**What and who**
- A low, battery-driven mobile robot that drives under a loaded pallet stand, lifts it and carries it through a warehouse.
- Buyers are integrators who put fleets into fulfilment warehouses. Their technicians repair robots on site with hand tools, so wheels, drive motors and battery must come out without dismantling the rest.

**What it must fit**
- Stands: 1,000 mm clear between the legs, flat underside 355 to 370 mm above the floor. Carried feet clear the floor by 20 mm.
- Dock: 54.75 V, 50 A, two spring contacts one above the other, 38 mm apart, centred 104 mm above the floor.

**Targets**
- Payload 600 kg, its centre up to 200 mm off the middle lengthwise, 100 mm across and 600 mm above the load face.
- Load face at least 1,050 x 600 mm.
- Full lift within 7 s.
- 1.4 m/s, and 5% ramps with full load.
- Laden stop from 1.4 m/s within 1.5 m, ramps included.
- Turns on the spot within a 1,700 mm circle.
- Ground clearance 20 mm.
- 9 hours on a charge.
- Empty mass up to 420 kg, for mezzanine goods lifts.
- A 100 kg person may step on the rim.

**Surroundings and safety**
- Indoors, dry, dusty concrete with shallow hollows.
- People share the aisles: ISO 3691-4, with people detected all round, stopping on touch while docking, and an emergency stop at each end.

**Volume, cost and maker**
- 300 a year.
- Build cost up to €15,000; tooling up to €40,000 in all.
- We are a sheet-metal, welding and machining shop. Two fitters build each robot, and they don't align parts by measurement.

# The design

**Six wheels on a floor that isn't flat**

I start where the load meets the floor. Robot and payload together are about 980 kg. Two driven wheels at mid-length let it turn on the spot, and four castors keep an off-centre load from tipping it. Six wheels can't all touch an uneven floor if they are rigid. At the foot of a 5% ramp the front castors, 450 mm ahead, are 22 mm up, and the frame's middle hangs 12 mm above the floor there.

One answer is a bogie that links each drive wheel to a castor. Grip then grows with the load, but its pivots carry part of the payload. The other is to stand the frame on the castors and press each drive wheel down with its own spring. The pivot then sees about 1 kN whatever is on top. I take the second. Its price is that traction stays the same when the load doesn't.

The spring gives 2.2 kN at 190 mm from the pivot and the wheel runs at 340 mm: 2.2 x 190/340 = 1.2 kN, plus 0.2 kN of the rocker's own weight, so 1.4 kN on each wheel. The arm swings 2.5 degrees each way, which is 15 mm at the wheel and covers the 12.

The castors take the rest. With the load at its limits the worst one carries 172 + 62 + 54 = 288 kg: an equal share, 600 x 200/960/2 and 600 x 100/560/2. The castors' trail adds about 11 kg and a 1 m/s² stop about 36. Bought twin-wheel castors rated at 400 kg and 125 mm high do it on a flat floor. If the other castor on that side hangs over a hollow, the worst one carries the whole side, 344 + 107 = 451 kg, which is too much. The frame's twist has to be worked out, and unless it keeps the worst one within 400 kg, stronger castors must go in.

**What the drive wheels must give**

Climbing 5% takes 481 N, and rolling at 1.5% another 144 N: 31 N m at each 200 mm wheel. A 1 m/s² stop takes 980 N, or 49 N m each. A 750 W servo of 2.4 N m through 20:1 gives 45 N m rated and short peaks of 130, a little over the reducer's rated 120, to which the drive's current limit must bring them down, and 3,000 rpm gives 1.57 m/s. Its brake holds 64 N m.

I don't hang the wheel on the reducer's 22 mm shaft. With 1.7 kN down and half of that sideways at the tread, it would see about 166 N m, or 160 MPa reversing every turn beside a keyway. The wheel runs on two 6009 bearings on a hollow spindle instead. A keyed flange passes through the spindle and drives the hub through six rubber bushes, which absorb the offset between the axes.

The rocker is a 15.9 mm steel arm with a welded pivot tube on an 18 mm pin. Four dowels, in holes reamed in line through one jig, aim the wheels, so the fitters needn't measure them in.

**Under the stand, then up 60 mm**

The load face is at 335 mm, 20 mm under the lowest stand. A 60 mm stroke takes it to 395 mm, 25 mm above the highest.

Payload and carrier weigh about 6.6 kN. A scissor with 600 mm arms, folded to 60 mm between its pins, would need 6.6/0.1 = 66 kN of thrust at the bottom. Four screws push straight up. Four motors would need four drives and software to keep them level, so the cost aim settles it: one 400 W servo, a 25:1 right-angle reducer and one 08B chain round four equal sprockets. The 25 x 5 ball screws turn at 120 rpm and lift at 10 mm/s. Together they need 6,600 x 0.005/(2π x 0.9) = 5.8 N m. The worst screw carries about 3.3 kN against its 13 kN.

Ball screws run back under load, so the motor has a brake. Four ground posts in bronze bushes take side loads. Nuts and guide feet float a few tenths until they are screwed down through the carrier, which again spares the fitters an alignment job. Acetal rails hold up the long chain runs, and a draw screw takes up 54 mm of chain.

**Plate, sheet and few moulds**

€40,000 of tooling rules out pressed covers and a cast frame. The frame is laser-cut mild steel with tabs and slots, welded in a jig. Two 12.7 mm shelves carry the lift screws above and the castors below, so the load crosses about 190 mm of shelf. The screw and post seats are milled after welding, with 1 mm of stock for the warp.

Covers are 1.9 mm steel, folded. Turned half round, the side walls, end walls and larger brackets serve both sides or both ends. Spindles, hubs and guide feet are turned. Only lenses, camera hoods and tyres get moulds.

The deck is 9.5 mm aluminium at 16 kg. In steel it would be 48 kg and use up most or all of the mass I have in hand.

**Seeing and touching people**

One scanner in the middle of an end would be blind behind. Two 270-degree scanners at opposite corners see all round, through a 46 mm slot between lower skirt and upper band. No post crosses that slot.

For docking the scanner fields are shortened, but only up to 0.05 m/s, where the robot should stop in about 6 mm. The rubber end edge gives 12 mm before its steel lip is met, and 9 mm at the corners. The side edges stand 6 mm outside the deck, no more than that stop takes. In a turn the corners outrun the wheels, so a speed limit for turns while docking has to be worked out. Stop buttons sit on a 4.8 mm bracket behind each end band, 8 mm short of the touch edge.

**Power and leads**

A 48 V, 40 Ah battery slides out at the rear. Current passes an 80 A fuse and a lockable isolator, then the contactor to the three servo drives. On the level a laden stop returns up to (980 − 144) x 1.57 = 1.3 kW, which a 1.4 kW brake chopper burns when the battery can't take it. Down a 5% ramp it is 2.1 kW, too much for it, and the descent before it returns (481 − 144) x 1.57 = 0.53 kW all the way, where the chopper bears a mean of 50 W. With a full battery this need is missed. Before release the chopper must be one that takes both; its resistor, room and cooling have to be worked out from the length of the ramps, which the buyer has yet to give. A stop there with a full battery is still to be tested. Motor leads hang in loops at the rockers. Leads that cross the chain are tied to guards above it or pass below it. Fan filters, wheel wells and wipers on the nuts deal with dust.

**Building and repairing it**

The coated frame gets battery rails, rockers, motors, wheels and castors first. Then come lift screws, posts and chain; tray and electrics; scanners, battery and charging block; the carrier; covers; deck; and last the lift plate. A wheel comes out sideways once the side skirt, the side touch edge and the wheel hatch are off. The touch edge's screws come from below, as the end skirts would hide the last ones from above. Its rail is 5 mm thick and gives their M5 threads six turns; 3 mm would give under four. Motor and reducer then come out through a hatch in the floor. For both the robot must be raised. The battery needs the rear skirt and the bracket behind it off.

**Check against the brief**

- Between the legs: met, 908 mm over the side edges.
- Height: met, 335 mm.
- Feet clear of the floor: 25 mm less the sag of plate and frame; to be tested.
- Load face: met, 1,200 x 720 mm.
- Dock contacts: met in height and spacing, pads 38 mm apart about 104 mm. They lie 20 mm behind the touch edge, so the dock's springs must reach that far; to be tested. The 63 A fuse passes the 50 A, but that is 50/40 = 1.25 C for the battery, whose maker must confirm it.
- Payload: screws and motors suffice by calculation, the castors only on a flat floor; the welded frame is to be proved at full load, and so is a stop down a ramp, where the least loaded castor may lift.
- Lift time: met, 6 s.
- Speed: met, 1.57 m/s forward; reversing is capped at 1 m/s.
- Ramp: torque and travel suffice; grip to be tested. Missed for a laden descent with a full battery, which the chopper can't take.
- Stop: to be tested. On the level 1 m/s² takes 0.98 m plus reaction, and needs a friction of about 0.32 in reverse, when braking unloads the wheels. Backing down a ramp it needs about 0.5. With only 0.4 the robot still slows at 0.7 m/s² and from 1.4 m/s would take about 1.4 m before reaction time, which leaves little in hand. This is the price of the constant wheel load. At 0.4 that would be a miss, as the 0.1 m left is gone in under 0.1 s, so the safety controller caps reversing at 1 m/s, which takes 1/(2 x 0.7) = 0.7 m. Nose first, braking loads the wheels, and 0.4 gives 0.9 m/s² and 1.1 m.
- Turning circle: met, 1,545 mm.
- Ground clearance: met, 25 mm under the motor hatch.
- Running time: 1,920 Wh/210 W = 9.1 h. The mean draw is an estimate and there is no reserve; to be tested. Nine hours take 98% of a new battery, so a slightly aged one misses: a larger one must be sized from the measured draw.
- Mass: met by calculation, at 380 to 410 kg as modelled, which leaves as little as 10 kg for a larger battery, chopper and castors; the first robot goes on a scale.
- Step on the rim: to be tested. I work out about 57 MPa in the deck at its widest overhang, but the opening leaves little plate behind the wall there. About 180 kg on the end rim of an empty robot, or 110 kg on its side rim with the castors turned inward, would lift the far castors. Stepping up can exceed that, but after 15 mm the far rocker meets its buffer, its spring stops lifting, and it takes 380 x 250/198 = 480 kg to tip the robot further.
- Repair with hand tools: met by the layout for the battery, and for a wheel, which needs one skirt, a touch edge and a hatch off first, with 4 + 6 + 4 = 14 screws, while the end skirts stay on; tilting a motor out through the hatch is to be tested.
- ISO 3691-4: to be tested and assessed. A carried stand's legs block part of the scanners' view; how much has to be drawn out from the buyer's stands.
- Tooling and build cost: not costed, nor are the hours for 300 a year; both are due before release. One lift motor, folded covers, shared pieces and three small sets of moulds serve them.

The model doesn't yet have the changes named above: it still has the 1.4 kW chopper, the 130 N m peaks, the 400 kg castors and the 40 Ah battery, and no speed limit for turns while docking.

design.py (build123d, millimetres) builds the pieces and their assembly, and ends with product, the parts list, where each made piece names the folder of its shop programs. Its other words: bodies: what moves as one, the first standing still; joins: how the copies of a body hold; joints: a tree, each at 0 in the pose drawn; stops: copies that meet at the end of a range; couples: gears, screws, belts and cables; rolls: how it runs on the floor; springs: their two ends; cables: drawn only; order: each copy with the way it comes from, and how far; show: about six seconds of the product at work; along: threaded on before the wire is fixed; in_place: wound, tied or threaded where it sits; carries: the load of its use; yearly: how many are made in a year; spec: the ratings, loads, sizes and flows of such a product; drives: what moves each axis; tools: tool points with their payload; unit: two parts of one bought reducer or screw; tolerances: datums, sizes and fits that matter, by piece. Part 1 of 5:

FILE: design.py
"""Warehouse lifting robot, 600 kg class. The camera end (the front) points to -x, the robot's left is -y.
End pieces are drawn for the front and side pieces for the left; turned half round they serve the rear and the right."""

import math

from build123d import *
from build123d.topology import SkipClean


# Stock sheet and plate
GA14, GA11, PL5, PL6, PL8, PL10, PL13, PL16, PL19 = 1.9, 3.04, 4.76, 6.35, 7.94, 9.53, 12.7, 15.88, 19.05
BEND_R, WALL_R = 3, 6  # inside radii of sheet and of plate
CLEAR = {3: 3.4, 4: 4.5, 5: 5.5, 6: 6.6, 8: 9, 10: 11}  # clearance holes; a tapped hole is drawn at its thread's size
PITCH = {3: 0.5, 4: 0.7, 5: 0.8, 6: 1, 8: 1.25, 10: 1.5, 12: 1.75}
SINK = {4: 9, 8: 18}  # ISO 10642 countersinks
LEAD_IN = 0.5  # chamfer on seats, bores and shaft ends
EDGE_BREAK = 0.3  # chamfer on the cut edges that a hand meets; the programs cut it, and the edges are drawn square
SPIGOT_PLAY, BORE_PLAY = 0.03, 0.02  # off a spigot in its H7 seat; added to a bore that slides on a bought shaft or a ground post
SKIM = 1  # taken off the faces that are milled after welding
COVER_HOLE = 5.5  # round an M4 screw, it takes up the scatter of bends and welds

# Body
HALF_LENGTH, HEIGHT = 690, 335
SKIN_X, SKIN_Y, FACET = 665, 442, 90  # outer faces of skirt and band, and their corner cut
FLOOR_Z, SHELF_Z, LEDGE_POST = 30, 150, 15
FLOOR_TOP, SHELF_TOP = FLOOR_Z + PL8, SHELF_Z + PL13
SKIRT_Z, LEDGE_Z, BAND_Z, DECK_TOP = 53, SHELF_TOP + LEDGE_POST, 226, 320
SKIRT_TOP, DECK_Z = LEDGE_Z + GA14, DECK_TOP - PL10
BAND_TOP = DECK_Z - 0.3
OVERHANG, DECK_R = 6, 3  # of the deck past the band, and the round on its edge
RETURN = 18  # flange that stiffens the free edge of a side cover
JOINT_X, SEAM, JOINT_SCREW = 408, 0.5, 9.5  # cover joints; gap and screws each side of them
SKIRT_SCREW_Z, BAND_SCREW_Z = (74, 159), (244, 297)
SKIRT_SCREW_Y, BAND_SCREW_Y = 81, 200
SOCKET_D, SOCKET_Z = 13, sum(BAND_SCREW_Z) / 2  # round holes in the sides of the band
LIP_TOP, LIP_Y, LIP_SIDE, EDGE_TRAVEL = 64, 338, 5, 12
EDGE_T, EDGE_SIDE, EDGE_LAP = 7, 14, 10  # an end touch edge goes round the corner facets and laps over the side edges
EDGE_Y = SKIN_Y + OVERHANG + 6  # a side touch edge is met before the deck
CORE_X, CORE_Y, SCAN_CUT, BLIND_CUT = 578, 376, 115, 180  # the wall inside the slot, cut back less at a scanner's corner
LEDGE_SCREWS = [(-595, -140), (-595, 140), (-470, -398), (-470, 398)]
PLATE_L, PLATE_W, PLATE_CUT, PLATE_R, STROKE = 1200, 720, 70, 40, 60
PLATE_Z = HEIGHT - PL6

# Faces of the ends
WINDOW_Y, WINDOW_Z, WINDOW_W, WINDOW_H = 287, 271, 104, 42  # depth cameras
OVAL_Z, OVAL_W, OVAL_H, PANE_T = 280, 80, 30, 2  # marker camera
EYE_Y, EYE_Z, EYE_D = 115, 272, 15  # wide-angle camera
STOP_Y, STOP_Z, STOP_HOLE, GUARD_D, GUARD_H, GUARD_FLOOR = -160, 274, 22.3, 50, 10, 1  # IEC 60947-5-1 panel hole
MUSHROOM_D, MUSHROOM_TOP, STOP_PUSH = 36, 18, 5  # its tip stands 8 behind the touch edge
NOTCH_W, NOTCH_H, NOTCH_DEEP = 210, 24, 30
BUTTON_Y, BUTTON_Z = (255, 305), 268  # power and reset, at the rear
CHARGE_SOCKET_Y, KEY_Y = -255, -305  # manual charging and brake release, at the rear
CHARGE_Z, CHARGE_W, CHARGE_H, PAD_W, PAD_H, PAD_PITCH = 104, 98, 70, 78, 20, 38
SCREEN_X, SCREEN_Z, SCREEN_W, SCREEN_H = 230, 112, 120, 70
SCREEN_SCREWS = [(x, z) for x in (-68, 68) for z in (-32, 32)]
LEAD_Y = 250  # where the lead of an end touch edge comes in

# Corner lights
LIGHT_Z, LIGHT_RUN, LIGHT_H, LIGHT_R = 267, 79, 26, 8
LIGHT_SCREW_RUN, LIGHT_SCREW_RISE = 85, 11.5
HALF_TURN = 22.5  # each wing of a lens lies so far off its chord
LENS_T, LENS_RUN, LENS_H, LENS_DEEP = 2.5, 94, 46, 34
LENS_BOSSES = [(-45, -18), (45, 18)]
LIGHT_BOARD_L, LIGHT_BOARD_W, LIGHT_PLUG, BOARD_T = 104, 46, (0, 14), 1.6

# Scanners
SCAN_X, SCAN_Y, SCAN_D = 578, 375, 56
SCAN_Z, SCAN_SIDE, SCAN_BODY, SCAN_H, SCAN_PITCH, SCAN_THREAD = 128, 80, 47, 95, 66, 8  # its body is under the ledge
SCAN_SOCKET_Y, SCAN_SOCKET_L, SCAN_PLUG_ROOM, SCAN_LEAD_Y = 14, 12, (22, 50), 52  # two M12 sockets (IEC 61076-2-101) underneath
SCAN_FOOT = 66

# Frame
FLOOR_X, FLOOR_Y = 645, 425
BULKHEAD_X, BAY_Y, BAY_END, SHELF_X, SHELF_Y, SHELF_EAR, SHELF_CUT = 220, 170, 613, 610, 382, 415, 880
REAR_BULKHEAD_Y, BAY_EAR, BAY_Z = 236, 215, (FLOOR_TOP + SHELF_Z) / 2  # the rockers pass the ends of the rear bulkhead
SPLICE_X = 340  # side walls meet end walls
TAB_W, TAB_H, TAB_PLAY, SHELF_SLOT, BULKHEAD_TABS, BAY_TABS = 40, 6, 0.3, 10, (-200, 0, 200), (260, 550)
POST_HALF, SKIRT_POST_TOP, BAND_POST_H = 36, 172, 68
LUG_W, LUG_L, LUG_HOLE, LUG_X = 36, 40, 21, 368
DECK_SCREWS = [(x, s * (CORE_Y - PL5 - LUG_HOLE)) for x in (-LUG_X, LUG_X) for s in (-1, 1)] + [(s * (CORE_X - PL5 - LUG_HOLE), 0) for s in (-1, 1)]
GROMMET_D, GROMMET_Y, GROMMET_Z, SIDE_PORT_X, SIDE_PORT_Z, SIDE_PORT_D = 40, 80, 270, 195, 135, 25
FAN_X, FAN_Z, FAN_PITCH, SWITCH_X, SWITCH_Z, SWITCH_PITCH = -60, 268, 50, -270, 265, 58
HAND_HOLE, FILTER_SIDE, FILTER_T = (80, 56), 76, 3
CASTOR_X, CASTOR_Y, CASTOR_D, CASTOR_H, CASTOR_TRAIL, CASTOR_ROOM = 480, 280, 100, 125, 30, 190
CASTOR_PLATE, CASTOR_HOLES = (85, 100, 6), (30, 40)  # EN 12532 plate, holes 60 x 80
CASTOR_TREAD, CASTOR_GAP, CASTOR_AXLE, CASTOR_CROWN, SPACER_W = 25, 14, 20, 1.5, 101.6
ARCH_D, HATCH_HALF, HATCH_Z, HATCH_SCREWS = 212, 128, (40, 214), [(x, z) for x in (-117, 117) for z in (60, 160)]
WELL_X, WELL_Y, WELL_TOP, WELL_CUT = 108, 307, 222, 65  # inside of a wheel well
MOTOR_OPENING, MOTOR_LAP, MOTOR_HATCH_Y = (90, 212), 22, (70, 200)
BRACKET_Y, BRACKET_FOOT, BRACKET_Z, BRACKET_TOP, FOOT_SCREW_Y, FOOT_SCREW_Z = 215, 55, 232, 306, 178, (248, 290)
FACE_X = SKIN_X - GA14  # the faces of the brackets, behind the end covers
BAY_SCREW_Y, BAY_SCREW_Z, BAY_BRACKET_Z = 200, (BAY_Z - 22, BAY_Z + 22), (58, 164)  # a key passes over the bracket to the draw screw
EDGE_HALF, EDGE_RAIL, EDGE_SCREW_X, EDGE_SCREW_Y = 555, 5, (-530, -300, -130, 130, 300, 530), 408

# Sensors on the brackets
OVAL_EARS, EYE_EARS, AERIAL_EARS, AERIAL_SCREW_Z = 52, 23, 70, 258
HOOD_T, HOOD_RIM, HOOD_LIP, HOOD_SCREW, HOOD_SCREW_RISE, PLUG_HOLE = 2, 0.3, 12, 22, 10, 14
DEPTH_W, DEPTH_H, DEPTH_RISE, DEPTH_PITCH = 90, 25, 6, 45
HOOD_H, HOOD_DEEP, HOOD_R = WINDOW_H + 4 * HOOD_T, HOOD_LIP + DEPTH_H + HOOD_T, HOOD_T / 2  # the last rounds its inside corners
CHARGE_FLANGE, CHARGE_SCREWS, PAD_SCREW, PAD_THREAD, PAD_PROUD = 8, (60, 30), 28, 10, 1
LUG_REACH, LUG_HIGH = 12, 22  # cable lugs
PAD_SEAT = PL19 + PAD_PROUD - PL16

# Drive units. Distances along the axle are from the robot's middle.
# The frame stands on four castors. Each drive wheel rides on a rocker, whose spring presses it on the floor with 1.4 kN whatever the load.
WHEEL_D, WHEEL_W, HUB_D, AXLE_Z = 200, 50, 184, 100
ARM_IN, PIVOT_X, PIVOT_Z, SWING = 287, 340, 75, 2.5
WHEEL_TRAVEL = round(PIVOT_X * math.tan(math.radians(SWING)))  # 15 up and down
ARM_OUT = ARM_IN + PL16
ARM_Y, WHEEL_IN = ARM_IN + PL16 / 2, ARM_OUT + 12
ARM_HALF, ARM_EYE, ARM_BACK = 47, 32, 37  # heights: about the axle, about the pivot, and over the pivot behind the spring
ARM_CLAMP_HOLES = [(-90, AXLE_Z), (260, PIVOT_Z)]  # they hold the arm on the mill
BUFFER_X, BUFFER_D, BUFFER_H, BUFFER_THREAD, BUFFER_EAR = -175, 40, 20, 9, 24  # the arm's nose swings between two; the upper hangs under an ear of the front shelf
SPRING = dict(wire=8.5, outer=54, active_coils=9, free_length=153, fitted_length=118)  # 62 N/mm: 2.2 kN as fitted, 1.6 to 2.7 kN over the swing
SPRING_X, SPRING_Y, SPRING_BORE, SPRING_POCKET_D = 150, 336, SPRING["outer"] - 2 * SPRING["wire"], SPRING["outer"] + 1
SPRING_PAD, SPRING_PAD_Z, SPRING_POCKET, FORK_W = (32, 31), 62, 2, 16  # the pad reaches so far along and outward from the spring
SPRING_Z = SPRING_PAD_Z + PL16 - SPRING_POCKET
SPRING_TOP = SPRING_Z + SPRING["fitted_length"]
SPRING_STUD, SPRING_SEAT_T, STUD_NUT_H = (12, 210), 6, 6
REDUCER_D, REDUCER_L, REDUCER_SPIGOT, REDUCER_PCD, REDUCER_SHAFT, WHEEL_RATIO = 90, 100, 68, 80, 22, 20
WHEEL_BEARING = (45, 75, 16)  # 6009
HUB_BORE, SPINDLE_SEAT = WHEEL_BEARING[1] - 0.025, WHEEL_BEARING[0] - 0.015  # N7 and g6: the outer rings turn, and are tight
SPINDLE_FLANGE, HUB_LIP, HUB_SEAT, FLANGE_D, FLANGE_T, FLANGE_PCD, HUB_HOLE_PCD, HUB_HOLE_D = 7, 6, 45, 116, 8, 95, 148, 24
FLANGE_BUSH, FLANGE_ROOM, CLIP_PLAY = (6, 14, 9), 1, 0.1
SLEEVE_D = 36  # the drive flange's keyed sleeve, which turns inside the spindle
FLANGE_GAP = (FLANGE_BUSH[2] - FLANGE_T) / 2
TYRE_RIBS, RIB_W, RIB_DEEP, TYRE_PEGS, PEG_D, PEG_DEEP = (10, 35), 5, 3, 12, 10, 5  # the tyre is keyed into the hub's rim
HUB_THREAD, KEYWAY_W, KEYWAY_TOP = 13, 6, REDUCER_SHAFT / 2 + 2.8  # DIN 6885
SPINDLE_SHOULDER = WHEEL_IN + HUB_LIP - ARM_OUT
TUBE_IN, TUBE_L, TUBE_D, PIN_D, PIVOT_BUSH = 267, 76, 36, 18, (18, 24, 18, 30, 3)
BLOCK_W, BLOCK_SHOULDER, BLOCK_R, BLOCK_PITCH, BLOCK_GAP = 76, 18, 18, 56, 0.3
BLOCK_OUTS = (TUBE_IN - PIVOT_BUSH[4] - BLOCK_GAP - PL19, TUBE_IN + TUBE_L + PIVOT_BUSH[4] + BLOCK_GAP)
DOWEL_D, DOWEL_L, DOWEL_DEEP = 8, 20, 14  # one under each block's eye; all four stand in one line, and aim the wheels
DOWEL_SEAT = DOWEL_D - 0.02  # an undersize reamer: the dowel is tight in the block, and can't drop out
PIN_PLAY = 1  # takes up the thickness tolerance of both blocks
PIN_SEAT = PIN_D - 0.04
PIN_GRIP = BLOCK_OUTS[1] + PL19 - BLOCK_OUTS[0] + PIN_PLAY  # between the circlips
WHEEL_MOTOR = dict(side=80, flange=8, spigot=70, pcd=90, screw=5, stator=85, brake=125, length=150, shaft=19)

# Lift
SCREW_X, SCREW_Y, GUIDE_X, LEAD, SCREW_TOP = 296, 220, 370, 5, 325
CARRIER_X, CARRIER_Y, CARRIER_GAP, CROSS_X = 440, 300, 5, 240
TUBE_W, TUBE_H, TUBE_WALL, TUBE_R = 38.1, 88.9, 3, 6
CARRIER_Z = PLATE_Z - TUBE_H
NUT_PLATE_Z, NUT_PLATE_X, NUT_PLATE_W = CARRIER_Z - PL13, (228, 428), 124
SEAT_Z, SEAT_W, NUT_Z, NUT_SEAT_W = SHELF_TOP - SKIM, 90, NUT_PLATE_Z + SKIM, 66  # milled on the welded frame and the welded carrier
SIDE_LUG_X, CROSS_LUG_Y = 150, 130
CROSS_TUBES = [s * x for x in (CROSS_X, CARRIER_X - TUBE_W / 2) for s in (-1, 1)]
PLATE_LUGS = [(v * SIDE_LUG_X, s * (CARRIER_Y - TUBE_W - LUG_HOLE), 90 + 90 * s) for s in (-1, 1) for v in (-1, 1)]  # x, y, turn
PLATE_LUGS += [(x + s * (TUBE_W / 2 + LUG_HOLE), v * CROSS_LUG_Y, -90 * s) for x, s in zip(CROSS_TUBES, (-1, 1, 1, -1)) for v in (-1, 1)]
PLATE_SCREWS = [lug[:2] for lug in PLATE_LUGS]
NUT_D, NUT_L, NUT_FLANGE, NUT_PCD = 40, 42, 10, 51  # DIN 69051-5 flange, three circuits of 25 x 5
NUT_FLOAT, FOOT_FLOAT, KEY_HOLE = 0.5, 0.4, 9  # nuts and guide feet find their places before their screws are tightened
LIFT_BEARING = (20, 47, 14)  # 7204 B
HOUSING_D, HOUSING_FLANGE_D, HOUSING_FLANGE, HOUSING_PCD, SPACER_T = 60, 88, 9, 76, 4
BEARING_TOP = SEAT_Z + HOUSING_FLANGE
CHAIN_PITCH, ROLLER_D, TEETH, TOOTH_W, TIPS_D, SPROCKET_HUB, SPROCKET_L = 12.7, 8.51, 15, 7.2, 66.2, 45, 28  # ISO 606 08B-1
CHAIN_PIN_D, CHAIN_PIN_L = 4.45, 17  # ISO 606 08B-1
PITCH_R = CHAIN_PITCH / 2 / math.sin(math.pi / TEETH)
SHOULDER_Z = BEARING_TOP + SPACER_T + SPROCKET_L
CHAIN_Z = SHOULDER_Z - TOOTH_W / 2
IDLER_X, IDLER_Y, IDLER_W, DRIVE_X, LIFT_RATIO = -SCREW_X - 2 * PITCH_R, 66, 12, -445, 25
IDLER_SEAT = 16.99  # in a bearing of bore 17
MOTOR_PLATE_X, MOTOR_PLATE_W, LIFT_SPIGOT, LIFT_PCD, LIFT_DROP, LIFT_REACH = (-84, 36), 124, 40, 52, 88, 62
MOTOR_SLOTS = [(x, y) for x in (-67, -17) for y in (-49, 49)]  # the screws in them, with a new chain
SLACKEN, TAKE_UP = 3, 27  # travel of the motor plate: it takes up 54 of chain, 2.2%
HEAD_ROOM, DRAW_THREAD, DRAW_ROOM = (9.5, 5.5), 14, (36, 12)  # counterbores and draw screw of the motor plate
LIFT_MOTOR = dict(side=60, flange=6, spigot=50, pcd=70, screw=4, stator=70, brake=102, length=125, shaft=14)
COLLAR_Z, COLLAR_W, WHEEL_CLAMP, LIFT_CLAMP = 5.2, 13, (WHEEL_MOTOR["shaft"], 5, 46), (LIFT_MOTOR["shaft"], 4, 36)  # shaft, screw, collar
GUIDE_D, GUIDE_BUSH, LIFT_BUFFER, TOP_BUFFER = 24.9, (25, 32, 25, 39, 3.5), 3, (34, 50, 12)
FOOT_SPIGOT, FOOT_FLANGE, FOOT_PCD, FOOT_DEEP = 30, 7, 49, 40
FOOT_TOP = NUT_Z - GUIDE_BUSH[4] - LIFT_BUFFER
GUIDE_TOP = CARRIER_Z + STROKE + TOP_BUFFER[2]
GUIDE_L = GUIDE_TOP - FOOT_TOP + FOOT_DEEP
LIMIT_X, LIMIT_Y, LIMIT_Z, LIMIT_SCREW_Y, LIMIT_PITCH = 250, 320, (245, 296), 350, 26
STRIP_HALF, STRIP_IN, STRIP_OUT, STRIP_POST, STRIP_OFFSET, CHAIN_POST = 175, 8, 38, 160, 6, 50  # guards over the chain
NOSE_POST, TIE_PITCH, TIE_HOLES = (-410, 75), 20, 13
SLIDE_HALF, SLIDE_POST, SLIDE_RISE = 150, 130, (16, 22)  # rails under the chain; their standoffs on the tray and on the shelf
SLIDE_RAMP, SLIDE_TOE = 15, 2  # lead-in at each end of a rail

# Electrics
TRAY_X, TRAY_Y, TRAY_WING_X, TRAY_WING_Y, TRAY_SCREW, TRAY_PORT_X = 275, 165, 215, 235, (250, 90), 150
TRAY_TOP = SHELF_TOP + PL6
BOARD_AT, BOARD_L, BOARD_W, BOARD_POST, PLUG_ROW = (110, -130), 140, 90, 8, 36
BOARD_HOLES = [(x, y) for x in (-65, 0, 65) for y in (-40, 40)]
BOARD_PLUGS = {name: (x, PLUG_ROW) for name, x in (("24 V", 50), ("CAN 1", 33), ("CAN 2", 16), ("upper limit", -16), ("lower limit", -33))}
BOARD_PLUGS |= {name: (x, -PLUG_ROW) for name, x in (("light 1", -53), ("light 2", -40), ("light 3", -27), ("light 4", -14), ("fan 1", 16), ("fan 2", 33), ("charge coil", 50))}
EAR, EAR_T, SOCKET_OUT, LANE_Z, MIDDLE_LANE_Z, UPPER_LANE_Z = 10, 3, 6, 180, 197, 215
# Boxed units: width, depth, height, cooling fins, sockets along the front (low row, high row), where they stand (x, y, turn) and on what
UNITS = {
    "Servo drive": (80, 125, 56, 8, (-30, -10, 10, 30), (-30, -10, 10, 30), [(-160, 150, 0), (-55, 150, 0), (50, 150, 0)], "tray"),
    "Safety controller": (90, 110, 75, 0, range(-35, 41, 15), range(-35, 41, 15), [(160, 150, 0)], "tray"),
    "Navigation computer": (170, 130, 62, 15, range(-75, 76, 15), (), [(-110, -150, 180)], "tray"),
    "Network switch": (100, 60, 30, 0, range(-37, 39, 15), (), [(-510, -140, 90)], "front"),
    "Charge contactor": (80, 45, 60, 0, range(-30, 31, 15), (), [(-480, 130, 90)], "front"),
    "Radio": (70, 45, 28, 0, (-25, -10, 5, 20), (), [(-285, 325, -90)], "front"),
    "Brake chopper": (60, 70, 45, 6, (0,), (), [(-295, -320, 90)], "front"),
    "Drive contactor": (70, 45, 60, 0, (-25, 0, 25), (), [(275, 325, 90)], "rear"),
    "Fuse panel": (120, 60, 40, 0, (-50, -30, 10, 30, 50), (), [(500, 140, -90)], "rear"),
    "Main fuse": (44, 70, 30, 0, (-10, 10), (), [(495, 36, -90)], "rear"),
    "Converter 12 V": (55, 80, 36, 5, (-15, 0, 15), (), [(490, -35, -90)], "rear"),
    "Converter 24 V": (75, 100, 42, 7, range(-30, 31, 15), (), [(490, -130, -90)], "rear"),
}
MIDDLE_ROWS = {"Safety controller": range(-35, 41, 15)}
INLETS, INLET_Z = {"Fuse panel": (52, 30), "Main fuse": (12, -4)}, 169  # terminals on their backs
BATTERY_X, BATTERY_HALF, BATTERY_TOP, BATTERY_SCREW, BATTERY_POLES, POLE_X, POLE_Z = (228, 605), 162, 146, (620, 145), (40, 110), 638, 120
BATTERY_PLUGS, BATTERY_FOOT_Y = ((-60, 128), (-90, 128)), 130  # of its management board: CAN and the power button
CLIP_X, CLIP_D, CLIP_W, CLIP_REACH, CLIP_TAB = 601, 8, 12, 12.5, 1.8  # P-clips on the battery's leads
RAIL_Y, RAIL_X, RAIL_W, RAIL_SCREWS, RAMP_L, RAMP_TOE = 110, (235, FLOOR_X), 30, (265, 415, 565), 34, 1
FLOOR_EYE_SIDE, FLOOR_EYE_H, FLOOR_EYE_EARS, FLOOR_EYE_Z, IMU_X, IMU_EARS = 46, 45, 31, 104, 150, 26
FLOOR_WINDOW, HAT_HALF, HAT_FOOT, HAT_SCREW = (120, 90), 30, 86, (78, 20)  # from 100 up, the floor camera sees 160 x 120 of floor


# ---------------------------------------------------------------- Helpers

UP = (Align.CENTER, Align.CENTER, Align.MIN)
DOWN = (Align.CENTER, Align.CENTER, Align.MAX)


def grid(x, y, centre=(0, 0)):
    return [(centre[0] + i * x, centre[1] + j * y) for i in (-1, 1) for j in (-1, 1)]


def polar(pcd, count, start=0, centre=(0, 0)):
    turns = [math.radians(start + k * 360 / count) for k in range(count)]
    return [(centre[0] + pcd / 2 * math.cos(a), centre[1] + pcd / 2 * math.sin(a)) for a in turns]


def both_ends(points):
    """The points, and the same turned half round."""
    return [*points, *((-x, -y) for x, y in points)]


def both_sides(points):
    """The points, and their mirror images across the robot."""
    return [*points, *((x, -y) for x, y in points)]


def octagon(x, y, cut):
    return both_ends([(x, y - cut), (x - cut, y), (cut - x, y), (-x, y - cut)])


def skin_line(inset=0.0, end=JOINT_X + SEAM):
    """Plan of an end cover, from its right joint round to its left."""
    x, y, cut = SKIN_X - inset, SKIN_Y - inset, FACET - inset * (2 - math.sqrt(2))
    return [(-end, y), (cut - x, y), (-x, y - cut), (-x, cut - y), (cut - x, -y), (-end, -y)]


def core_line(end, out=0.0):
    """Plan of the core's end wall."""
    x, y, more = CORE_X + out, CORE_Y + out, out * (2 - math.sqrt(2))
    return [(-end, y), (BLIND_CUT + more - x, y), (-x, y - BLIND_CUT - more), (-x, SCAN_CUT + more - y), (SCAN_CUT + more - x, -y), (-end, -y)]


def folded(points, t, r):
    """Section of a bent sheet: one face runs through the points, the metal lies to their left."""
    face = [Vector(*p) for p in points]
    ways = [(b - a).normalized() for a, b in zip(face, face[1:])]
    left = [Vector(-w.Y, w.X) for w in ways]
    back = [p + (m + n) * (t / (1 + m.dot(n))) for p, m, n in zip(face, left[:1] + left, left + left[-1:])]
    with BuildSketch() as section:
        with BuildLine():
            Polyline(*face, *back[::-1], close=True)
        make_face()
        for p, q, a, b in zip(face[1:], back[1:], ways, ways[1:]):
            for corner, radius in zip((p, q), (r + t, r) if a.cross(b).Z > 0 else (r, r + t)):
                fillet(section.vertices().sort_by_distance(corner)[0], radius)
    return section.sketch


def outline(points, radius=0.0, mode=Mode.ADD):
    """A closed outline in the open sketch, its corners rounded."""
    with BuildSketch(mode=Mode.PRIVATE) as shape:
        with BuildLine():
            Polyline(*points, close=True)
        make_face()
        if radius:
            fillet(shape.vertices(), radius)
    add(shape.sketch, mode=mode)


def holes(points, d, mode=Mode.SUBTRACT):
    with Locations(*points):
        Circle(d / 2, mode=mode)


def window(centre, w, h, r, mode=Mode.SUBTRACT):
    with Locations(centre):
        RectangleRounded(w, h, r, mode=mode)


def front_plane(x):
    """Sketch plane across the robot at -x: y and z as in the robot; it extrudes inward."""
    return Plane.YZ.offset(-x)


def side_plane(y):
    """Sketch plane along the robot at -y: x and z as in the robot; it extrudes outward."""
    return Plane.XZ.offset(y)


def corner_plane(side):
    """At a front corner light (side -1 left, 1 right): on the inner faces' corner, z outward, y up."""
    x, y = skin_line(GA14)[1]
    a = math.radians(HALF_TURN)
    return Plane((x, side * y, LIGHT_Z), x_dir=(-side * math.cos(a), -math.sin(a), 0), z_dir=(-math.sin(a), side * math.cos(a), 0))


def wing_plane(side):
    """On the face of one wing of a lens, x running along it from the corner."""
    return Plane(Location((0, 0, 0), (0, side * HALF_TURN, 0)))


def half_section(points):
    """The half section of a turned piece, as (diameter, z) or (diameter, z, chamfer)."""
    with BuildSketch(Plane.XZ) as section:
        with BuildLine():
            Polyline(*[(p[0] / 2, p[1]) for p in points], close=True)
        make_face()
        for p in points:
            if len(p) > 2:
                chamfer(section.vertices().sort_by_distance((p[0] / 2, p[1]))[0], p[2])
    return section.sketch


def rod(d, z0, z1, mode=Mode.ADD):
    with Locations((0, 0, z0)):
        Cylinder(d / 2, z1 - z0, align=UP, mode=mode)


def block(x, y, z, mode=Mode.ADD):
    """A box between the two values given for each axis."""
    with Locations((sum(x) / 2, sum(y) / 2, sum(z) / 2)):
        Box(abs(x[1] - x[0]), abs(y[1] - y[0]), abs(z[1] - z[0]), mode=mode)


def bores(points, d, z0, z1):
    with Locations(*points):
        rod(d, z0, z1, Mode.SUBTRACT)


def seats(places, d, deep):
    """Bores that go down from each place, with a lead-in."""
    with Locations(*places):
        rod(d, -deep, 0, Mode.SUBTRACT)
        Cone(d / 2, d / 2 + LEAD_IN, LEAD_IN, align=DOWN, mode=Mode.SUBTRACT)


def tapped(places, d, depth):
    """Blind threads that go down from each place; the drill goes three pitches further."""
    with Locations(*places):
        rod(d, -depth, 0, Mode.SUBTRACT)
        rod(tap_drill(d), -depth - 3 * PITCH[d], 0, Mode.SUBTRACT)


def tap_drill(d):
    return round(d - PITCH[d] + 0.001, 1)


def ring(bore, outside, height):
    with BuildPart() as part:
        rod(outside, 0, height)
        rod(bore, 0, height, Mode.SUBTRACT)
    return part.part


def unit_screws(where):
    """Screw holes of the boxed units that stand on the tray or a shelf."""
    spots = [Pos(x, y) * Rot(0, 0, turn) * Pos(s * (w + EAR) / 2, -s * (d / 2 - 10)) for w, d, *_, places, on in UNITS.values() if on == where for x, y, turn in places for s in (-1, 1)]
    return [(p.position.X, p.position.Y) for p in spots]


SCANNER = Pos(-SCAN_X, -SCAN_Y) * Rot(0, 0, 225)  # x points out of the corner
LIFT_SCREWS = [(-SCREW_X, -SCREW_Y), (SCREW_X, -SCREW_Y), (SCREW_X, SCREW_Y), (-SCREW_X, SCREW_Y)]
GUIDES = [(math.copysign(GUIDE_X, x), y) for x, y in LIFT_SCREWS]
IDLERS = [(IDLER_X, IDLER_Y), (IDLER_X, -IDLER_Y)]
CASTORS = grid(CASTOR_X, CASTOR_Y)
CASTOR_BOLTS = [p for centre in CASTORS for p in grid(*CASTOR_HOLES, centre)]
BUFFERS, SPRINGS = both_sides([(BUFFER_X, -ARM_Y)]), both_sides([(SPRING_X, -SPRING_Y)])
CLAMP_SCREWS = [(DRIVE_X + x, y) for x, y in MOTOR_SLOTS]
TRAY_POSTS = grid(STRIP_POST, SCREW_Y + STRIP_OFFSET)  # of the chain's guards
SHELF_POSTS = grid(SCREW_X + STRIP_OFFSET, STRIP_POST) + [(NOSE_POST[0], s * NOSE_POST[1]) for s in (-1, 1)]
SLIDE_POSTS = (grid(SLIDE_POST, SCREW_Y + STRIP_OFFSET), both_sides([(SCREW_X + STRIP_OFFSET, -SLIDE_POST)]))
DOWELS = both_sides([(PIVOT_X, -out - PL19 / 2) for out in BLOCK_OUTS])
BLOCK_SCREWS = [(x + s * BLOCK_PITCH / 2, y) for x, y in DOWELS for s in (-1, 1)]
SCAN_FEET = [tuple((SCANNER * Pos(-SCAN_FOOT, s * SCAN_PITCH / 2)).position)[:2] for s in (-1, 1)]
SCAN_SCREWS, SCAN_SOCKETS = [[(0, s * y) for s in (-1, 1)] for y in (SCAN_PITCH / 2, SCAN_SOCKET_Y)]
LIMIT_FEET = [(LIMIT_X + s * LIMIT_PITCH / 2, -LIMIT_SCREW_Y) for s in (-1, 1)]
FLOOR_EYE_SCREWS, IMU_SCREWS = [(s * FLOOR_EYE_EARS, 0) for s in (-1, 1)], [(IMU_X + s * IMU_EARS, 0) for s in (-1, 1)]
MOTOR_HATCH_SCREWS = [p for y in MOTOR_HATCH_Y for p in grid(MOTOR_OPENING[0] + MOTOR_LAP / 2, y)]
RAIL_HOLES = both_sides([(x, -RAIL_Y) for x in RAIL_SCREWS])
EDGE_HOLES = both_ends([(x, -EDGE_SCREW_Y) for x in EDGE_SCREW_X])
BOARD_POSTS = [(BOARD_AT[0] + x, BOARD_AT[1] + y) for x, y in BOARD_HOLES]
BATTERY_HOLES = [(BATTERY_SCREW[0], s * BATTERY_SCREW[1]) for s in (-1, 1)]
CLIP_SCREWS = [(CLIP_X, y + CLIP_REACH) for y in BATTERY_POLES]


# ---------------------------------------------------------------- Covers

def end_skirt(front):
    with BuildPart() as skirt:
        extrude(Plane.XY.offset(SKIRT_Z) * folded(skin_line(), GA14, BEND_R), SKIRT_TOP - SKIRT_Z, dir=(0, 0, 1))
        with BuildSketch(side_plane(0)):
            holes([(-JOINT_X - JOINT_SCREW, z) for z in SKIRT_SCREW_Z], COVER_HOLE, Mode.ADD)
        extrude(amount=SKIN_Y, both=True, mode=Mode.SUBTRACT)
        with BuildSketch(front_plane(SKIN_X)):
            holes([(s * SKIRT_SCREW_Y, z) for s in (-1, 1) for z in SKIRT_SCREW_Z], COVER_HOLE, Mode.ADD)
            window((LEAD_Y, SKIRT_Z), 8, 13, 3, Mode.ADD)  # for the touch edge's lead
            if front:
                window((0, CHARGE_Z), CHARGE_W + 2, CHARGE_H + 2, 4, Mode.ADD)
        extrude(amount=GA14, mode=Mode.SUBTRACT)
    return skirt.part


def make_front_skirt():
    return end_skirt(True)


def make_rear_skirt():
    return end_skirt(False)


def make_bumper_lip():
    nose, flare = HALF_LENGTH - EDGE_TRAVEL, LIP_SIDE * math.sqrt(2)
    rim = [(FACET - SKIN_X - 3, SKIN_Y - 3), (FACET - SKIN_X - 3 - flare / 2, SKIN_Y - 3 + flare / 2), (-SKIN_X - flare / 2, SKIN_Y - FACET + flare / 2), (-nose, LIP_Y)]
    with BuildPart() as lip:
        with BuildSketch():
            outline(rim + [(x, -y) for x, y in rim[::-1]])
            outline(skin_line(), BEND_R + GA14, Mode.SUBTRACT)
        extrude(amount=PL5)
    return lip.part


def side_skirt(screen):
    with BuildPart() as skirt:
        extrude(Plane.YZ * folded([(-CORE_Y - GA14 - 1, SKIRT_TOP), (-SKIN_Y, SKIRT_TOP), (-SKIN_Y, SKIRT_Z), (RETURN - SKIN_Y, SKIRT_Z)], GA14, BEND_R), JOINT_X - SEAM, both=True)
        with BuildSketch(side_plane(SKIN_Y)):
            holes([(s * (JOINT_X - JOINT_SCREW), z) for s in (-1, 1) for z in SKIRT_SCREW_Z], COVER_HOLE, Mode.ADD)
            if screen:
                window((SCREEN_X, SCREEN_Z), SCREEN_W + 2, SCREEN_H + 2, 3, Mode.ADD)
                holes([(SCREEN_X + x, SCREEN_Z + z) for x, z in SCREEN_SCREWS], CLEAR[3], Mode.ADD)
        extrude(amount=-GA14, mode=Mode.SUBTRACT)
    return skirt.part


def make_left_skirt():
    return side_skirt(True)


def make_right_skirt():
    return side_skirt(False)


def make_ledge():
    with BuildPart() as ledge:
        with BuildSketch():
            outline(skin_line(GA14 + 0.8), 3)
            outline(core_line(0, 1), WALL_R + PL5, Mode.SUBTRACT)
            holes([(-SCAN_X, -SCAN_Y)], SCAN_D + 4)
            holes(LEDGE_SCREWS, CLEAR[4])
        extrude(amount=GA14)
    return ledge.part


def end_band(front):
    with BuildPart() as band:
        extrude(Plane.XY.offset(BAND_Z) * folded(skin_line(), GA14, BEND_R), BAND_TOP - BAND_Z, dir=(0, 0, 1))
        with BuildSketch(side_plane(0)):
            holes([(-JOINT_X - JOINT_SCREW, z) for z in BAND_SCREW_Z], COVER_HOLE, Mode.ADD)
            holes([(-JOINT_X, SOCKET_Z)], SOCKET_D + 1, Mode.ADD)
        extrude(amount=SKIN_Y, both=True, mode=Mode.SUBTRACT)
        with BuildSketch(front_plane(SKIN_X)):
            holes([(s * BAND_SCREW_Y, z) for s in (-1, 1) for z in BAND_SCREW_Z], COVER_HOLE, Mode.ADD)
            holes([(STOP_Y, STOP_Z)], GUARD_D + 2, Mode.ADD)
            top, flare = NOTCH_W / 2 - NOTCH_H / 4, NOTCH_H / 2
            outline([(-top - flare, BAND_Z - NOTCH_H), (top + flare, BAND_Z - NOTCH_H), (top, BAND_Z + NOTCH_H), (-top, BAND_Z + NOTCH_H)], 5)
            if front:
                for s in (-1, 1):
                    window((s * WINDOW_Y, WINDOW_Z), WINDOW_W, WINDOW_H, 5, Mode.ADD)
                with Locations((0, OVAL_Z)):
                    SlotOverall(OVAL_W + 1, OVAL_H + 1)
                holes([(EYE_Y, EYE_Z)], EYE_D, Mode.ADD)
            else:
                holes([(y, BUTTON_Z) for y in (*BUTTON_Y, CHARGE_SOCKET_Y, KEY_Y)], STOP_HOLE, Mode.ADD)
                with Locations((0, OVAL_Z)), GridLocations(8, 0, 9, 1):
                    SlotOverall(OVAL_H - 8, 3.5, rotation=90)  # loudspeaker grille
        extrude(amount=GA14, mode=Mode.SUBTRACT)
        for corner in (corner_plane(-1), corner_plane(1)):
            for s in (-1, 1):
                with BuildSketch(Plane(corner.location * wing_plane(s).location).offset(-BEND_R)):
                    window((s * (LIGHT_RUN - 10) / 2, 0), LIGHT_RUN + 10, LIGHT_H, LIGHT_R, Mode.ADD)
                    holes([(s * LIGHT_SCREW_RUN, v * LIGHT_SCREW_RISE) for v in (-1, 1)], CLEAR[3], Mode.ADD)
                extrude(amount=BEND_R + GA14, mode=Mode.SUBTRACT)
    return band.part


def make_front_band():
    return end_band(True)


def make_rear_band():
    return end_band(False)


def make_soffit():  # closes the band from below
    with BuildPart() as soffit:
        with BuildSketch():
            outline(skin_line(GA14), BEND_R)
            outline(core_line(0, 1), WALL_R + PL5, Mode.SUBTRACT)
            window((-SKIN_X, 0), 2 * NOTCH_DEEP, NOTCH_W, 5)
        extrude(amount=GA14)
    return soffit.part


def side_band(hand_hole):
    with BuildPart() as band:
        extrude(Plane.YZ * folded([(RETURN - SKIN_Y, BAND_TOP), (-SKIN_Y, BAND_TOP), (-SKIN_Y, BAND_Z), (-CORE_Y - 1, BAND_Z)], GA14, BEND_R), JOINT_X - SEAM, both=True)
        with BuildSketch(side_plane(SKIN_Y)):
            holes([(s * (JOINT_X - JOINT_SCREW), z) for s in (-1, 1) for z in BAND_SCREW_Z], COVER_HOLE, Mode.ADD)
            holes([(s * JOINT_X, SOCKET_Z) for s in (-1, 1)], SOCKET_D + 1, Mode.ADD)
            holes([(0, SOCKET_Z)], SOCKET_D, Mode.ADD)
            if hand_hole:
                window((SWITCH_X, SWITCH_Z), *HAND_HOLE, 10, Mode.ADD)
        extrude(amount=-GA14, mode=Mode.SUBTRACT)
        with BuildSketch(side_plane(SKIN_Y)):
            for s in (-1, 1):
                window((s * SCREEN_X, BAND_Z), NOTCH_W, 2 * NOTCH_H, 5, Mode.ADD)
        extrude(amount=-NOTCH_DEEP, mode=Mode.SUBTRACT)
        with BuildSketch(Plane.XY.offset(BAND_Z)):
            with Locations((0, -(CORE_Y + SKIN_Y) / 2 + 3)), GridLocations(16, 0, 15, 1):
                SlotOverall(36, 5, rotation=90)  # air slots
        extrude(amount=GA14, mode=Mode.SUBTRACT)
    return band.part


def make_side_band():
    return side_band(False)


def make_right_band():  # a hand reaches the isolator through it
    return side_band(True)


def make_deck():
    with BuildPart() as deck:
        with BuildSketch():
            outline(octagon(SKIN_X + OVERHANG, SKIN_Y + OVERHANG, FACET + 5), 8)
            window((0, 0), 2 * (CARRIER_X + CARRIER_GAP), 2 * (CARRIER_Y + CARRIER_GAP), 6)  # the carrier rises through it
            holes(CLAMP_SCREWS, CLEAR[10])  # a key reaches the motor plate's screws
        extrude(amount=PL10)
        fillet(deck.faces().sort_by(Axis.Z)[-1].outer_wire().edges(), DECK_R)
        with Locations(*[(x, y, PL10) for x, y in DECK_SCREWS]):
            CounterSinkHole(CLEAR[8] / 2, SINK[8] / 2, counter_sink_angle=90)
    return deck.part


def make_lift_plate():
    with BuildPart() as plate:
        with BuildSketch():
            outline(octagon(PLATE_L / 2, PLATE_W / 2, PLATE_CUT), PLATE_R)
        extrude(amount=PL6)
        with Locations(*[(x, y, PL6) for x, y in PLATE_SCREWS]):
            CounterSinkHole(CLEAR[8] / 2, SINK[8] / 2, counter_sink_angle=90)
    return plate.part


# ---------------------------------------------------------------- Corner lights

def lens_layer(top, bottom, run=LENS_RUN, height=LENS_H):
    """The V between two levels, measured square to the wings from the cover's inner faces."""
    a, ease = math.radians(HALF_TURN), BEND_R + 2 * LENS_T
    ridge = lambda level: [(-2 * run, level / math.cos(a) - 2 * run * math.tan(a)), (0, level / math.cos(a)), (2 * run, level / math.cos(a) - 2 * run * math.tan(a))]
    with BuildPart() as layer:
        with BuildSketch(Plane.XZ) as section:
            outline(ridge(top) + ridge(bottom)[::-1])
            for level in (top, bottom):
                if ease + level > 0:
                    fillet(section.vertices().sort_by_distance(ridge(level)[1])[0], ease + level)
        extrude(amount=height, both=True)
    return layer.part


def drafted(w, h, r, z0, z1):
    """A rounded bar that narrows by one degree from z0 to z1."""
    less = abs(z1 - z0) * math.tan(math.radians(1))
    with BuildPart() as bar:
        with BuildSketch(Plane.XY.offset(z0)):
            RectangleRounded(w, h, r)
        with BuildSketch(Plane.XY.offset(z1)):
            RectangleRounded(w - 2 * less, h - 2 * less, r - less)
        loft()
    return bar.part


def lens_face():
    """Width and height of the part of a lens that stands in the cover's window."""
    return 2 * (LIGHT_RUN - 0.4) * math.cos(math.radians(HALF_TURN)), LIGHT_H - 0.6


def lens_holes():
    a = math.radians(HALF_TURN)
    return grid(LIGHT_SCREW_RUN * math.cos(a) - LENS_T / 2 * math.sin(a), LIGHT_SCREW_RISE)


def make_lens():
    w, h = lens_face()
    chord = 2 * LENS_RUN * math.cos(math.radians(HALF_TURN))
    with BuildPart() as lens:
        add(lens_layer(0, -LENS_T) & drafted(chord, LENS_H, 3, 5, -LENS_DEEP - 10))  # flange
        add(lens_layer(LENS_T, -1) & drafted(w, h, LIGHT_R, -LENS_DEEP, 5))
        add(lens_layer(0.3, -2 * LENS_T) & drafted(w - 2 * LENS_T - 2, h - 2 * LENS_T, LIGHT_R - LENS_T, -LENS_DEEP - 5, 5), mode=Mode.SUBTRACT)
        for x, y in LENS_BOSSES:  # carry the light board
            root = abs(x) * math.tan(math.radians(HALF_TURN)) + LENS_T - 0.9
            with Locations((x, y, -LENS_DEEP)):
                Cone(2.9, 3.1, LENS_DEEP - root, align=UP)
                Cone(1.2, 1.1, LENS_DEEP - root - 2, align=UP, mode=Mode.SUBTRACT)
        with BuildSketch():
            holes(lens_holes(), 4.8, Mode.ADD)
        extrude(amount=-2 * LENS_DEEP, mode=Mode.SUBTRACT)
    return lens.part


def make_nut_strip():
    with BuildPart() as nuts:
        with BuildSketch():
            RectangleRounded(10, 2 * LIGHT_SCREW_RISE + 12, 2)
            holes([(0, v * LIGHT_SCREW_RISE) for v in (-1, 1)], 3)
        extrude(amount=GA11)
    return nuts.part


def make_light_board():
    with BuildPart() as board:
        with BuildSketch():
            Rectangle(LIGHT_BOARD_L, LIGHT_BOARD_W)
            holes(LENS_BOSSES, 3.2)
        extrude(amount=BOARD_T)
    return board.part


# ---------------------------------------------------------------- Welded frame

def floor_slots():
    """For the tabs of bulkheads and bay walls: middle, and sizes along x and y."""
    long, wide = TAB_W + 2 * TAB_PLAY, PL5 + 1.6
    return ([((s * (BULKHEAD_X + PL5 / 2), y), wide, long) for s in (-1, 1) for y in BULKHEAD_TABS]
            + [(spot, long, wide) for x in BAY_TABS for spot in grid(x, BAY_Y - PL5 / 2)])


def make_floor_plate():
    with BuildPart() as floor:
        with BuildSketch():
            outline(octagon(FLOOR_X, FLOOR_Y, FACET), 8)
            holes(CASTORS, CASTOR_ROOM)
            for s in (-1, 1):
                window((0, s * FLOOR_Y), WHEEL_D + 6, 2 * (FLOOR_Y - ARM_IN + 6), 10)  # the wheel slides out through it
            for spot, w, h in floor_slots():
                window(spot, w, h, 0.5)
            window((0, 0), 2 * MOTOR_OPENING[0], 2 * MOTOR_OPENING[1], 10)  # the wheel motors come out through it
            for d, spots in ((CLEAR[8], BLOCK_SCREWS), (SPRING_STUD[0], SPRINGS), (6, BATTERY_HOLES), (CLEAR[5], EDGE_HOLES), (4, IMU_SCREWS + MOTOR_HATCH_SCREWS)):
                holes(spots, d)
        extrude(amount=PL8)
        for d, spots in ((8, BUFFERS), (4, RAIL_HOLES)):
            with Locations(*[Location((x, y, 0), (180, 0, 0)) for x, y in spots]):
                CounterSinkHole(CLEAR[d] / 2, SINK[d] / 2, counter_sink_angle=90)
        seats([Location((x, y, 0), (180, 0, 0)) for x, y in DOWELS], DOWEL_D, PL8)
    return floor.part


def make_motor_hatch():
    with BuildPart() as hatch:
        with BuildSketch():
            RectangleRounded(*[2 * (half + MOTOR_LAP) for half in MOTOR_OPENING], 12)
            window((0, 0), *FLOOR_WINDOW, 6)  # the floor camera and its ring light look through it; the cooling air that leaves by it keeps dust out
            holes(grid(*HAT_SCREW), 4)
        extrude(amount=PL5)
        with Locations(*[Location((x, y, 0), (180, 0, 0)) for x, y in MOTOR_HATCH_SCREWS]):
            CounterSinkHole(CLEAR[4] / 2, SINK[4] / 2, counter_sink_angle=90)
    return hatch.part


def shelf_holes(front):
    """Tapped holes of a shelf as it lies in the robot: (diameter, places)."""
    mine = lambda spots: [p for p in spots if (p[0] < 0) == front]
    round_each = lambda centres, pcd, start: [p for c in mine(centres) for p in polar(pcd, 4, start, c)]
    return [(8, mine(CASTOR_BOLTS + CLAMP_SCREWS + IDLERS)), (6, round_each(LIFT_SCREWS, HOUSING_PCD, 45) + mine(grid(*TRAY_SCREW))),
            (5, round_each(GUIDES, FOOT_PCD, 45) + mine(both_ends(SCAN_FEET) + LIMIT_FEET + CLIP_SCREWS)),
            (4, mine(both_ends(LEDGE_SCREWS) + SHELF_POSTS + SLIDE_POSTS[1]) + unit_screws("front" if front else "rear"))]


def shelf_seats(front):
    return [(d, [(x, y, PL13 - SKIM) for x, y in spots if (x < 0) == front]) for d, spots in ((HOUSING_D, LIFT_SCREWS), (FOOT_SPIGOT, GUIDES))]


def shelf(front):
    way, ear = -1 if front else 1, JOINT_X + POST_HALF + 8
    edge = [(BULKHEAD_X, SHELF_Y), (ear, SHELF_Y), (ear, SHELF_EAR), (SHELF_CUT - SHELF_EAR, SHELF_EAR), (SHELF_X, SHELF_CUT - SHELF_X)]
    if front:  # the ear for the upper buffer
        edge = [(BULKHEAD_X, ARM_Y - BUFFER_EAR), *[(-BUFFER_X - BUFFER_EAR, ARM_Y + s * BUFFER_EAR) for s in (-1, 1)], (BULKHEAD_X, ARM_Y + BUFFER_EAR), *edge]
    with BuildPart() as plate:
        with BuildSketch():
            outline([(way * x, y) for x, y in edge] + [(way * x, -y) for x, y in edge[::-1]], 6)
            for d, spots in shelf_holes(front):
                if spots:
                    holes(spots, d)
            if front:
                window((DRIVE_X + 78 - TAKE_UP / 2, 0), 245 + TAKE_UP, 68, 8)  # the lift motor goes down through it
            for s in (-1, 1):
                window((way * 405, s * 125), 70, 50, 15)  # cable ways
                for x in BAY_TABS:  # the outer sides of these slots set the shelf on the bay walls
                    window((way * x, s * (BAY_Y + TAB_PLAY - SHELF_SLOT / 2)), TAB_W + 2 * TAB_PLAY, SHELF_SLOT, 0.5)
        extrude(amount=PL13)
        with BuildSketch(Plane.XY.offset(PL13)):
            with Locations(*both_sides([(way * (SCREW_X + GUIDE_X) / 2, SCREW_Y)])):
                SlotCenterToCenter(GUIDE_X - SCREW_X, SEAT_W)
        extrude(amount=-SKIM, mode=Mode.SUBTRACT)
        for d, spots in shelf_seats(front):
            seats(spots, d, PL13)
        if front:
            with Locations(*[(x, y, PL13) for x, y in BUFFERS]):
                CounterSinkHole(CLEAR[8] / 2, SINK[8] / 2, counter_sink_angle=90)
    return plate.part


def make_front_shelf():
    return shelf(True)


def make_rear_shelf():
    return shelf(False)


def bulkhead(half):
    with BuildPart() as wall:
        with BuildSketch():
            outline([(-half, FLOOR_TOP), (half, FLOOR_TOP), (half, SHELF_Z), (-half, SHELF_Z)])
            with Locations(*[(y, FLOOR_TOP) for y in BULKHEAD_TABS]):
                Rectangle(TAB_W, 2 * TAB_H)
            for y in (-90, 90):
                window((y, BAY_Z), 90, 50, 20)
        extrude(amount=PL5)
    return wall.part


def make_bulkhead():
    return bulkhead(CORE_Y)


def make_rear_bulkhead():
    return bulkhead(REAR_BULKHEAD_Y)


def make_bay_wall():  # drawn about its mid-height: turned over, it serves the other side
    inner, half = BAY_Y - PL5, SHELF_Z - BAY_Z
    with BuildPart() as wall:
        extrude(folded([(BULKHEAD_X + PL5, inner), (BAY_END, inner), (BAY_END, BAY_EAR)], PL5, WALL_R), half, both=True)
        for x in BAY_TABS:
            block((x - TAB_W / 2, x + TAB_W / 2), (inner, BAY_Y), (-half - TAB_H, half + TAB_H))
        with BuildSketch(Plane.YZ.offset(BAY_END)):
            holes([(BAY_SCREW_Y, z - BAY_Z) for z in BAY_SCREW_Z], 4, Mode.ADD)
        extrude(amount=-PL5, mode=Mode.SUBTRACT)
    return wall.part

def make_side_wall():
    edge = [(BULKHEAD_X, FLOOR_TOP), (BULKHEAD_X, SHELF_TOP), (SPLICE_X, SHELF_TOP), (SPLICE_X, DECK_Z)]  # the bulkheads are slid up to it in their slots
    with BuildPart() as wall:
        with BuildSketch():
            outline(edge + [(-x, z) for x, z in edge[::-1]])
            SlotCenterToCenter(2 * AXLE_Z, ARCH_D, rotation=90, mode=Mode.SUBTRACT)  # the wheel slides out through it
            holes([(s * SIDE_PORT_X, SIDE_PORT_Z) for s in (-1, 1)], SIDE_PORT_D)
            holes([(FAN_X, FAN_Z)], 54)
            holes([(SWITCH_X, SWITCH_Z)], 45)  # for the isolator; on the left it lets the cooling air out
            holes(grid(FAN_PITCH / 2, FAN_PITCH / 2, (FAN_X, FAN_Z)) + [(SWITCH_X + s * SWITCH_PITCH / 2, SWITCH_Z) for s in (-1, 1)] + HATCH_SCREWS, 4)
        extrude(amount=PL5)
    return wall.part


def well_line():
    """Inside of a wheel well, from the floor plate over the wheel and down again."""
    half = [(-WELL_X, FLOOR_TOP), (-WELL_X, WELL_TOP - WELL_CUT), (WELL_CUT - WELL_X, WELL_TOP)]
    return half + [(-x, z) for x, z in half[::-1]]


def make_wheel_well():  # keeps what the tyre flings off the chain and the electrics
    with BuildPart() as well:
        extrude(folded(well_line(), GA14, BEND_R), CORE_Y - PL5 - WELL_Y, dir=(0, 0, 1))
    return well.part


def make_well_cheek():
    with BuildPart() as cheek:
        with BuildSketch() as side:
            outline(well_line())
            fillet(side.vertices().sort_by(Axis.Y)[2:], BEND_R)
            with Locations((0, FLOOR_TOP)):
                SlotCenterToCenter(2 * (AXLE_Z + WHEEL_TRAVEL - FLOOR_TOP), 108, rotation=90, mode=Mode.SUBTRACT)  # the spindle swings in it
        extrude(amount=GA14)
    return cheek.part


def make_castor_spacer():
    with BuildPart() as spacer:
        with BuildSketch():
            Rectangle(CASTOR_PLATE[0], SPACER_W)
            holes(grid(*CASTOR_HOLES), CLEAR[8])
        extrude(amount=SHELF_Z - CASTOR_H)
    return spacer.part


def make_wheel_hatch():
    with BuildPart() as hatch:
        with BuildSketch():
            window((0, sum(HATCH_Z) / 2), 2 * HATCH_HALF, HATCH_Z[1] - HATCH_Z[0], 8, Mode.ADD)
            holes(HATCH_SCREWS, CLEAR[4])
        extrude(amount=GA14)
    return hatch.part


def make_end_wall():
    with BuildPart() as wall:
        extrude(Plane.XY.offset(SHELF_TOP) * folded(core_line(SPLICE_X), PL5, WALL_R), DECK_Z - SHELF_TOP, dir=(0, 0, 1))
        with BuildSketch(front_plane(CORE_X)):
            holes([(s * GROMMET_Y, GROMMET_Z) for s in (-1, 1)], GROMMET_D, Mode.ADD)
            holes([(s * FOOT_SCREW_Y, z) for s in (-1, 1) for z in FOOT_SCREW_Z], COVER_HOLE, Mode.ADD)
            for y in (-75, 75):
                window((y, SHELF_TOP), 100, 2 * LEDGE_POST - 1, 5, Mode.ADD)  # cables pass under the ledge
            with Locations((0, SHELF_TOP)):
                SlotCenterToCenter(PL10, CLEAR[5], rotation=90)  # draw screw of the chain
        extrude(amount=PL5, mode=Mode.SUBTRACT)
        with BuildSketch(Plane(SCANNER * Plane.YZ.location).offset(-SCAN_FOOT)):
            for s in (-1, 1):
                window((s * SCAN_LEAD_Y, SHELF_TOP), 20, 2 * LEDGE_POST - 1, 5, Mode.ADD)  # the scanner's leads
        extrude(amount=-40, mode=Mode.SUBTRACT)
    return wall.part


def make_skirt_post():
    face = -(SKIN_Y - GA14)
    with BuildPart() as post:
        extrude(Plane.XY.offset(FLOOR_TOP) * folded([(-POST_HALF, -SHELF_Y), (-POST_HALF, face), (POST_HALF, face), (POST_HALF, -SHELF_Y)], PL5, WALL_R), SKIRT_POST_TOP - FLOOR_TOP, dir=(0, 0, 1))
        with BuildSketch(side_plane(-face)):
            holes([(s * JOINT_SCREW, z) for s in (-1, 1) for z in SKIRT_SCREW_Z], 4, Mode.ADD)
        extrude(amount=-PL5, mode=Mode.SUBTRACT)
        block((-POST_HALF, POST_HALF), (face, RETURN + 3 - SKIN_Y), (FLOOR_TOP, SKIRT_Z + 7), Mode.SUBTRACT)  # the side skirt's flange passes under it
    return post.part


def make_band_post():
    face = -(SKIN_Y - GA14)
    with BuildPart() as post:
        extrude(folded([(-POST_HALF, -CORE_Y), (-POST_HALF, face), (POST_HALF - 12, face)], PL5, WALL_R), BAND_POST_H / 2, both=True)
        with BuildSketch(side_plane(-face)):
            holes([(s * JOINT_SCREW, z - SOCKET_Z) for s in (-1, 1) for z in BAND_SCREW_Z], 4, Mode.ADD)
            holes([(0, 0)], SOCKET_D, Mode.ADD)  # behind the round hole in the cover joint
        extrude(amount=-PL5, mode=Mode.SUBTRACT)
    return post.part


def make_deck_lug():
    with BuildPart() as lug:
        with BuildSketch() as plan:
            with Locations((0, LUG_L / 2 - LUG_HOLE)):
                Rectangle(LUG_W, LUG_L)
            fillet(plan.vertices().group_by(Axis.Y)[-1], 10)
            holes([(0, 0)], 8)
        extrude(amount=PL10)
    return lug.part
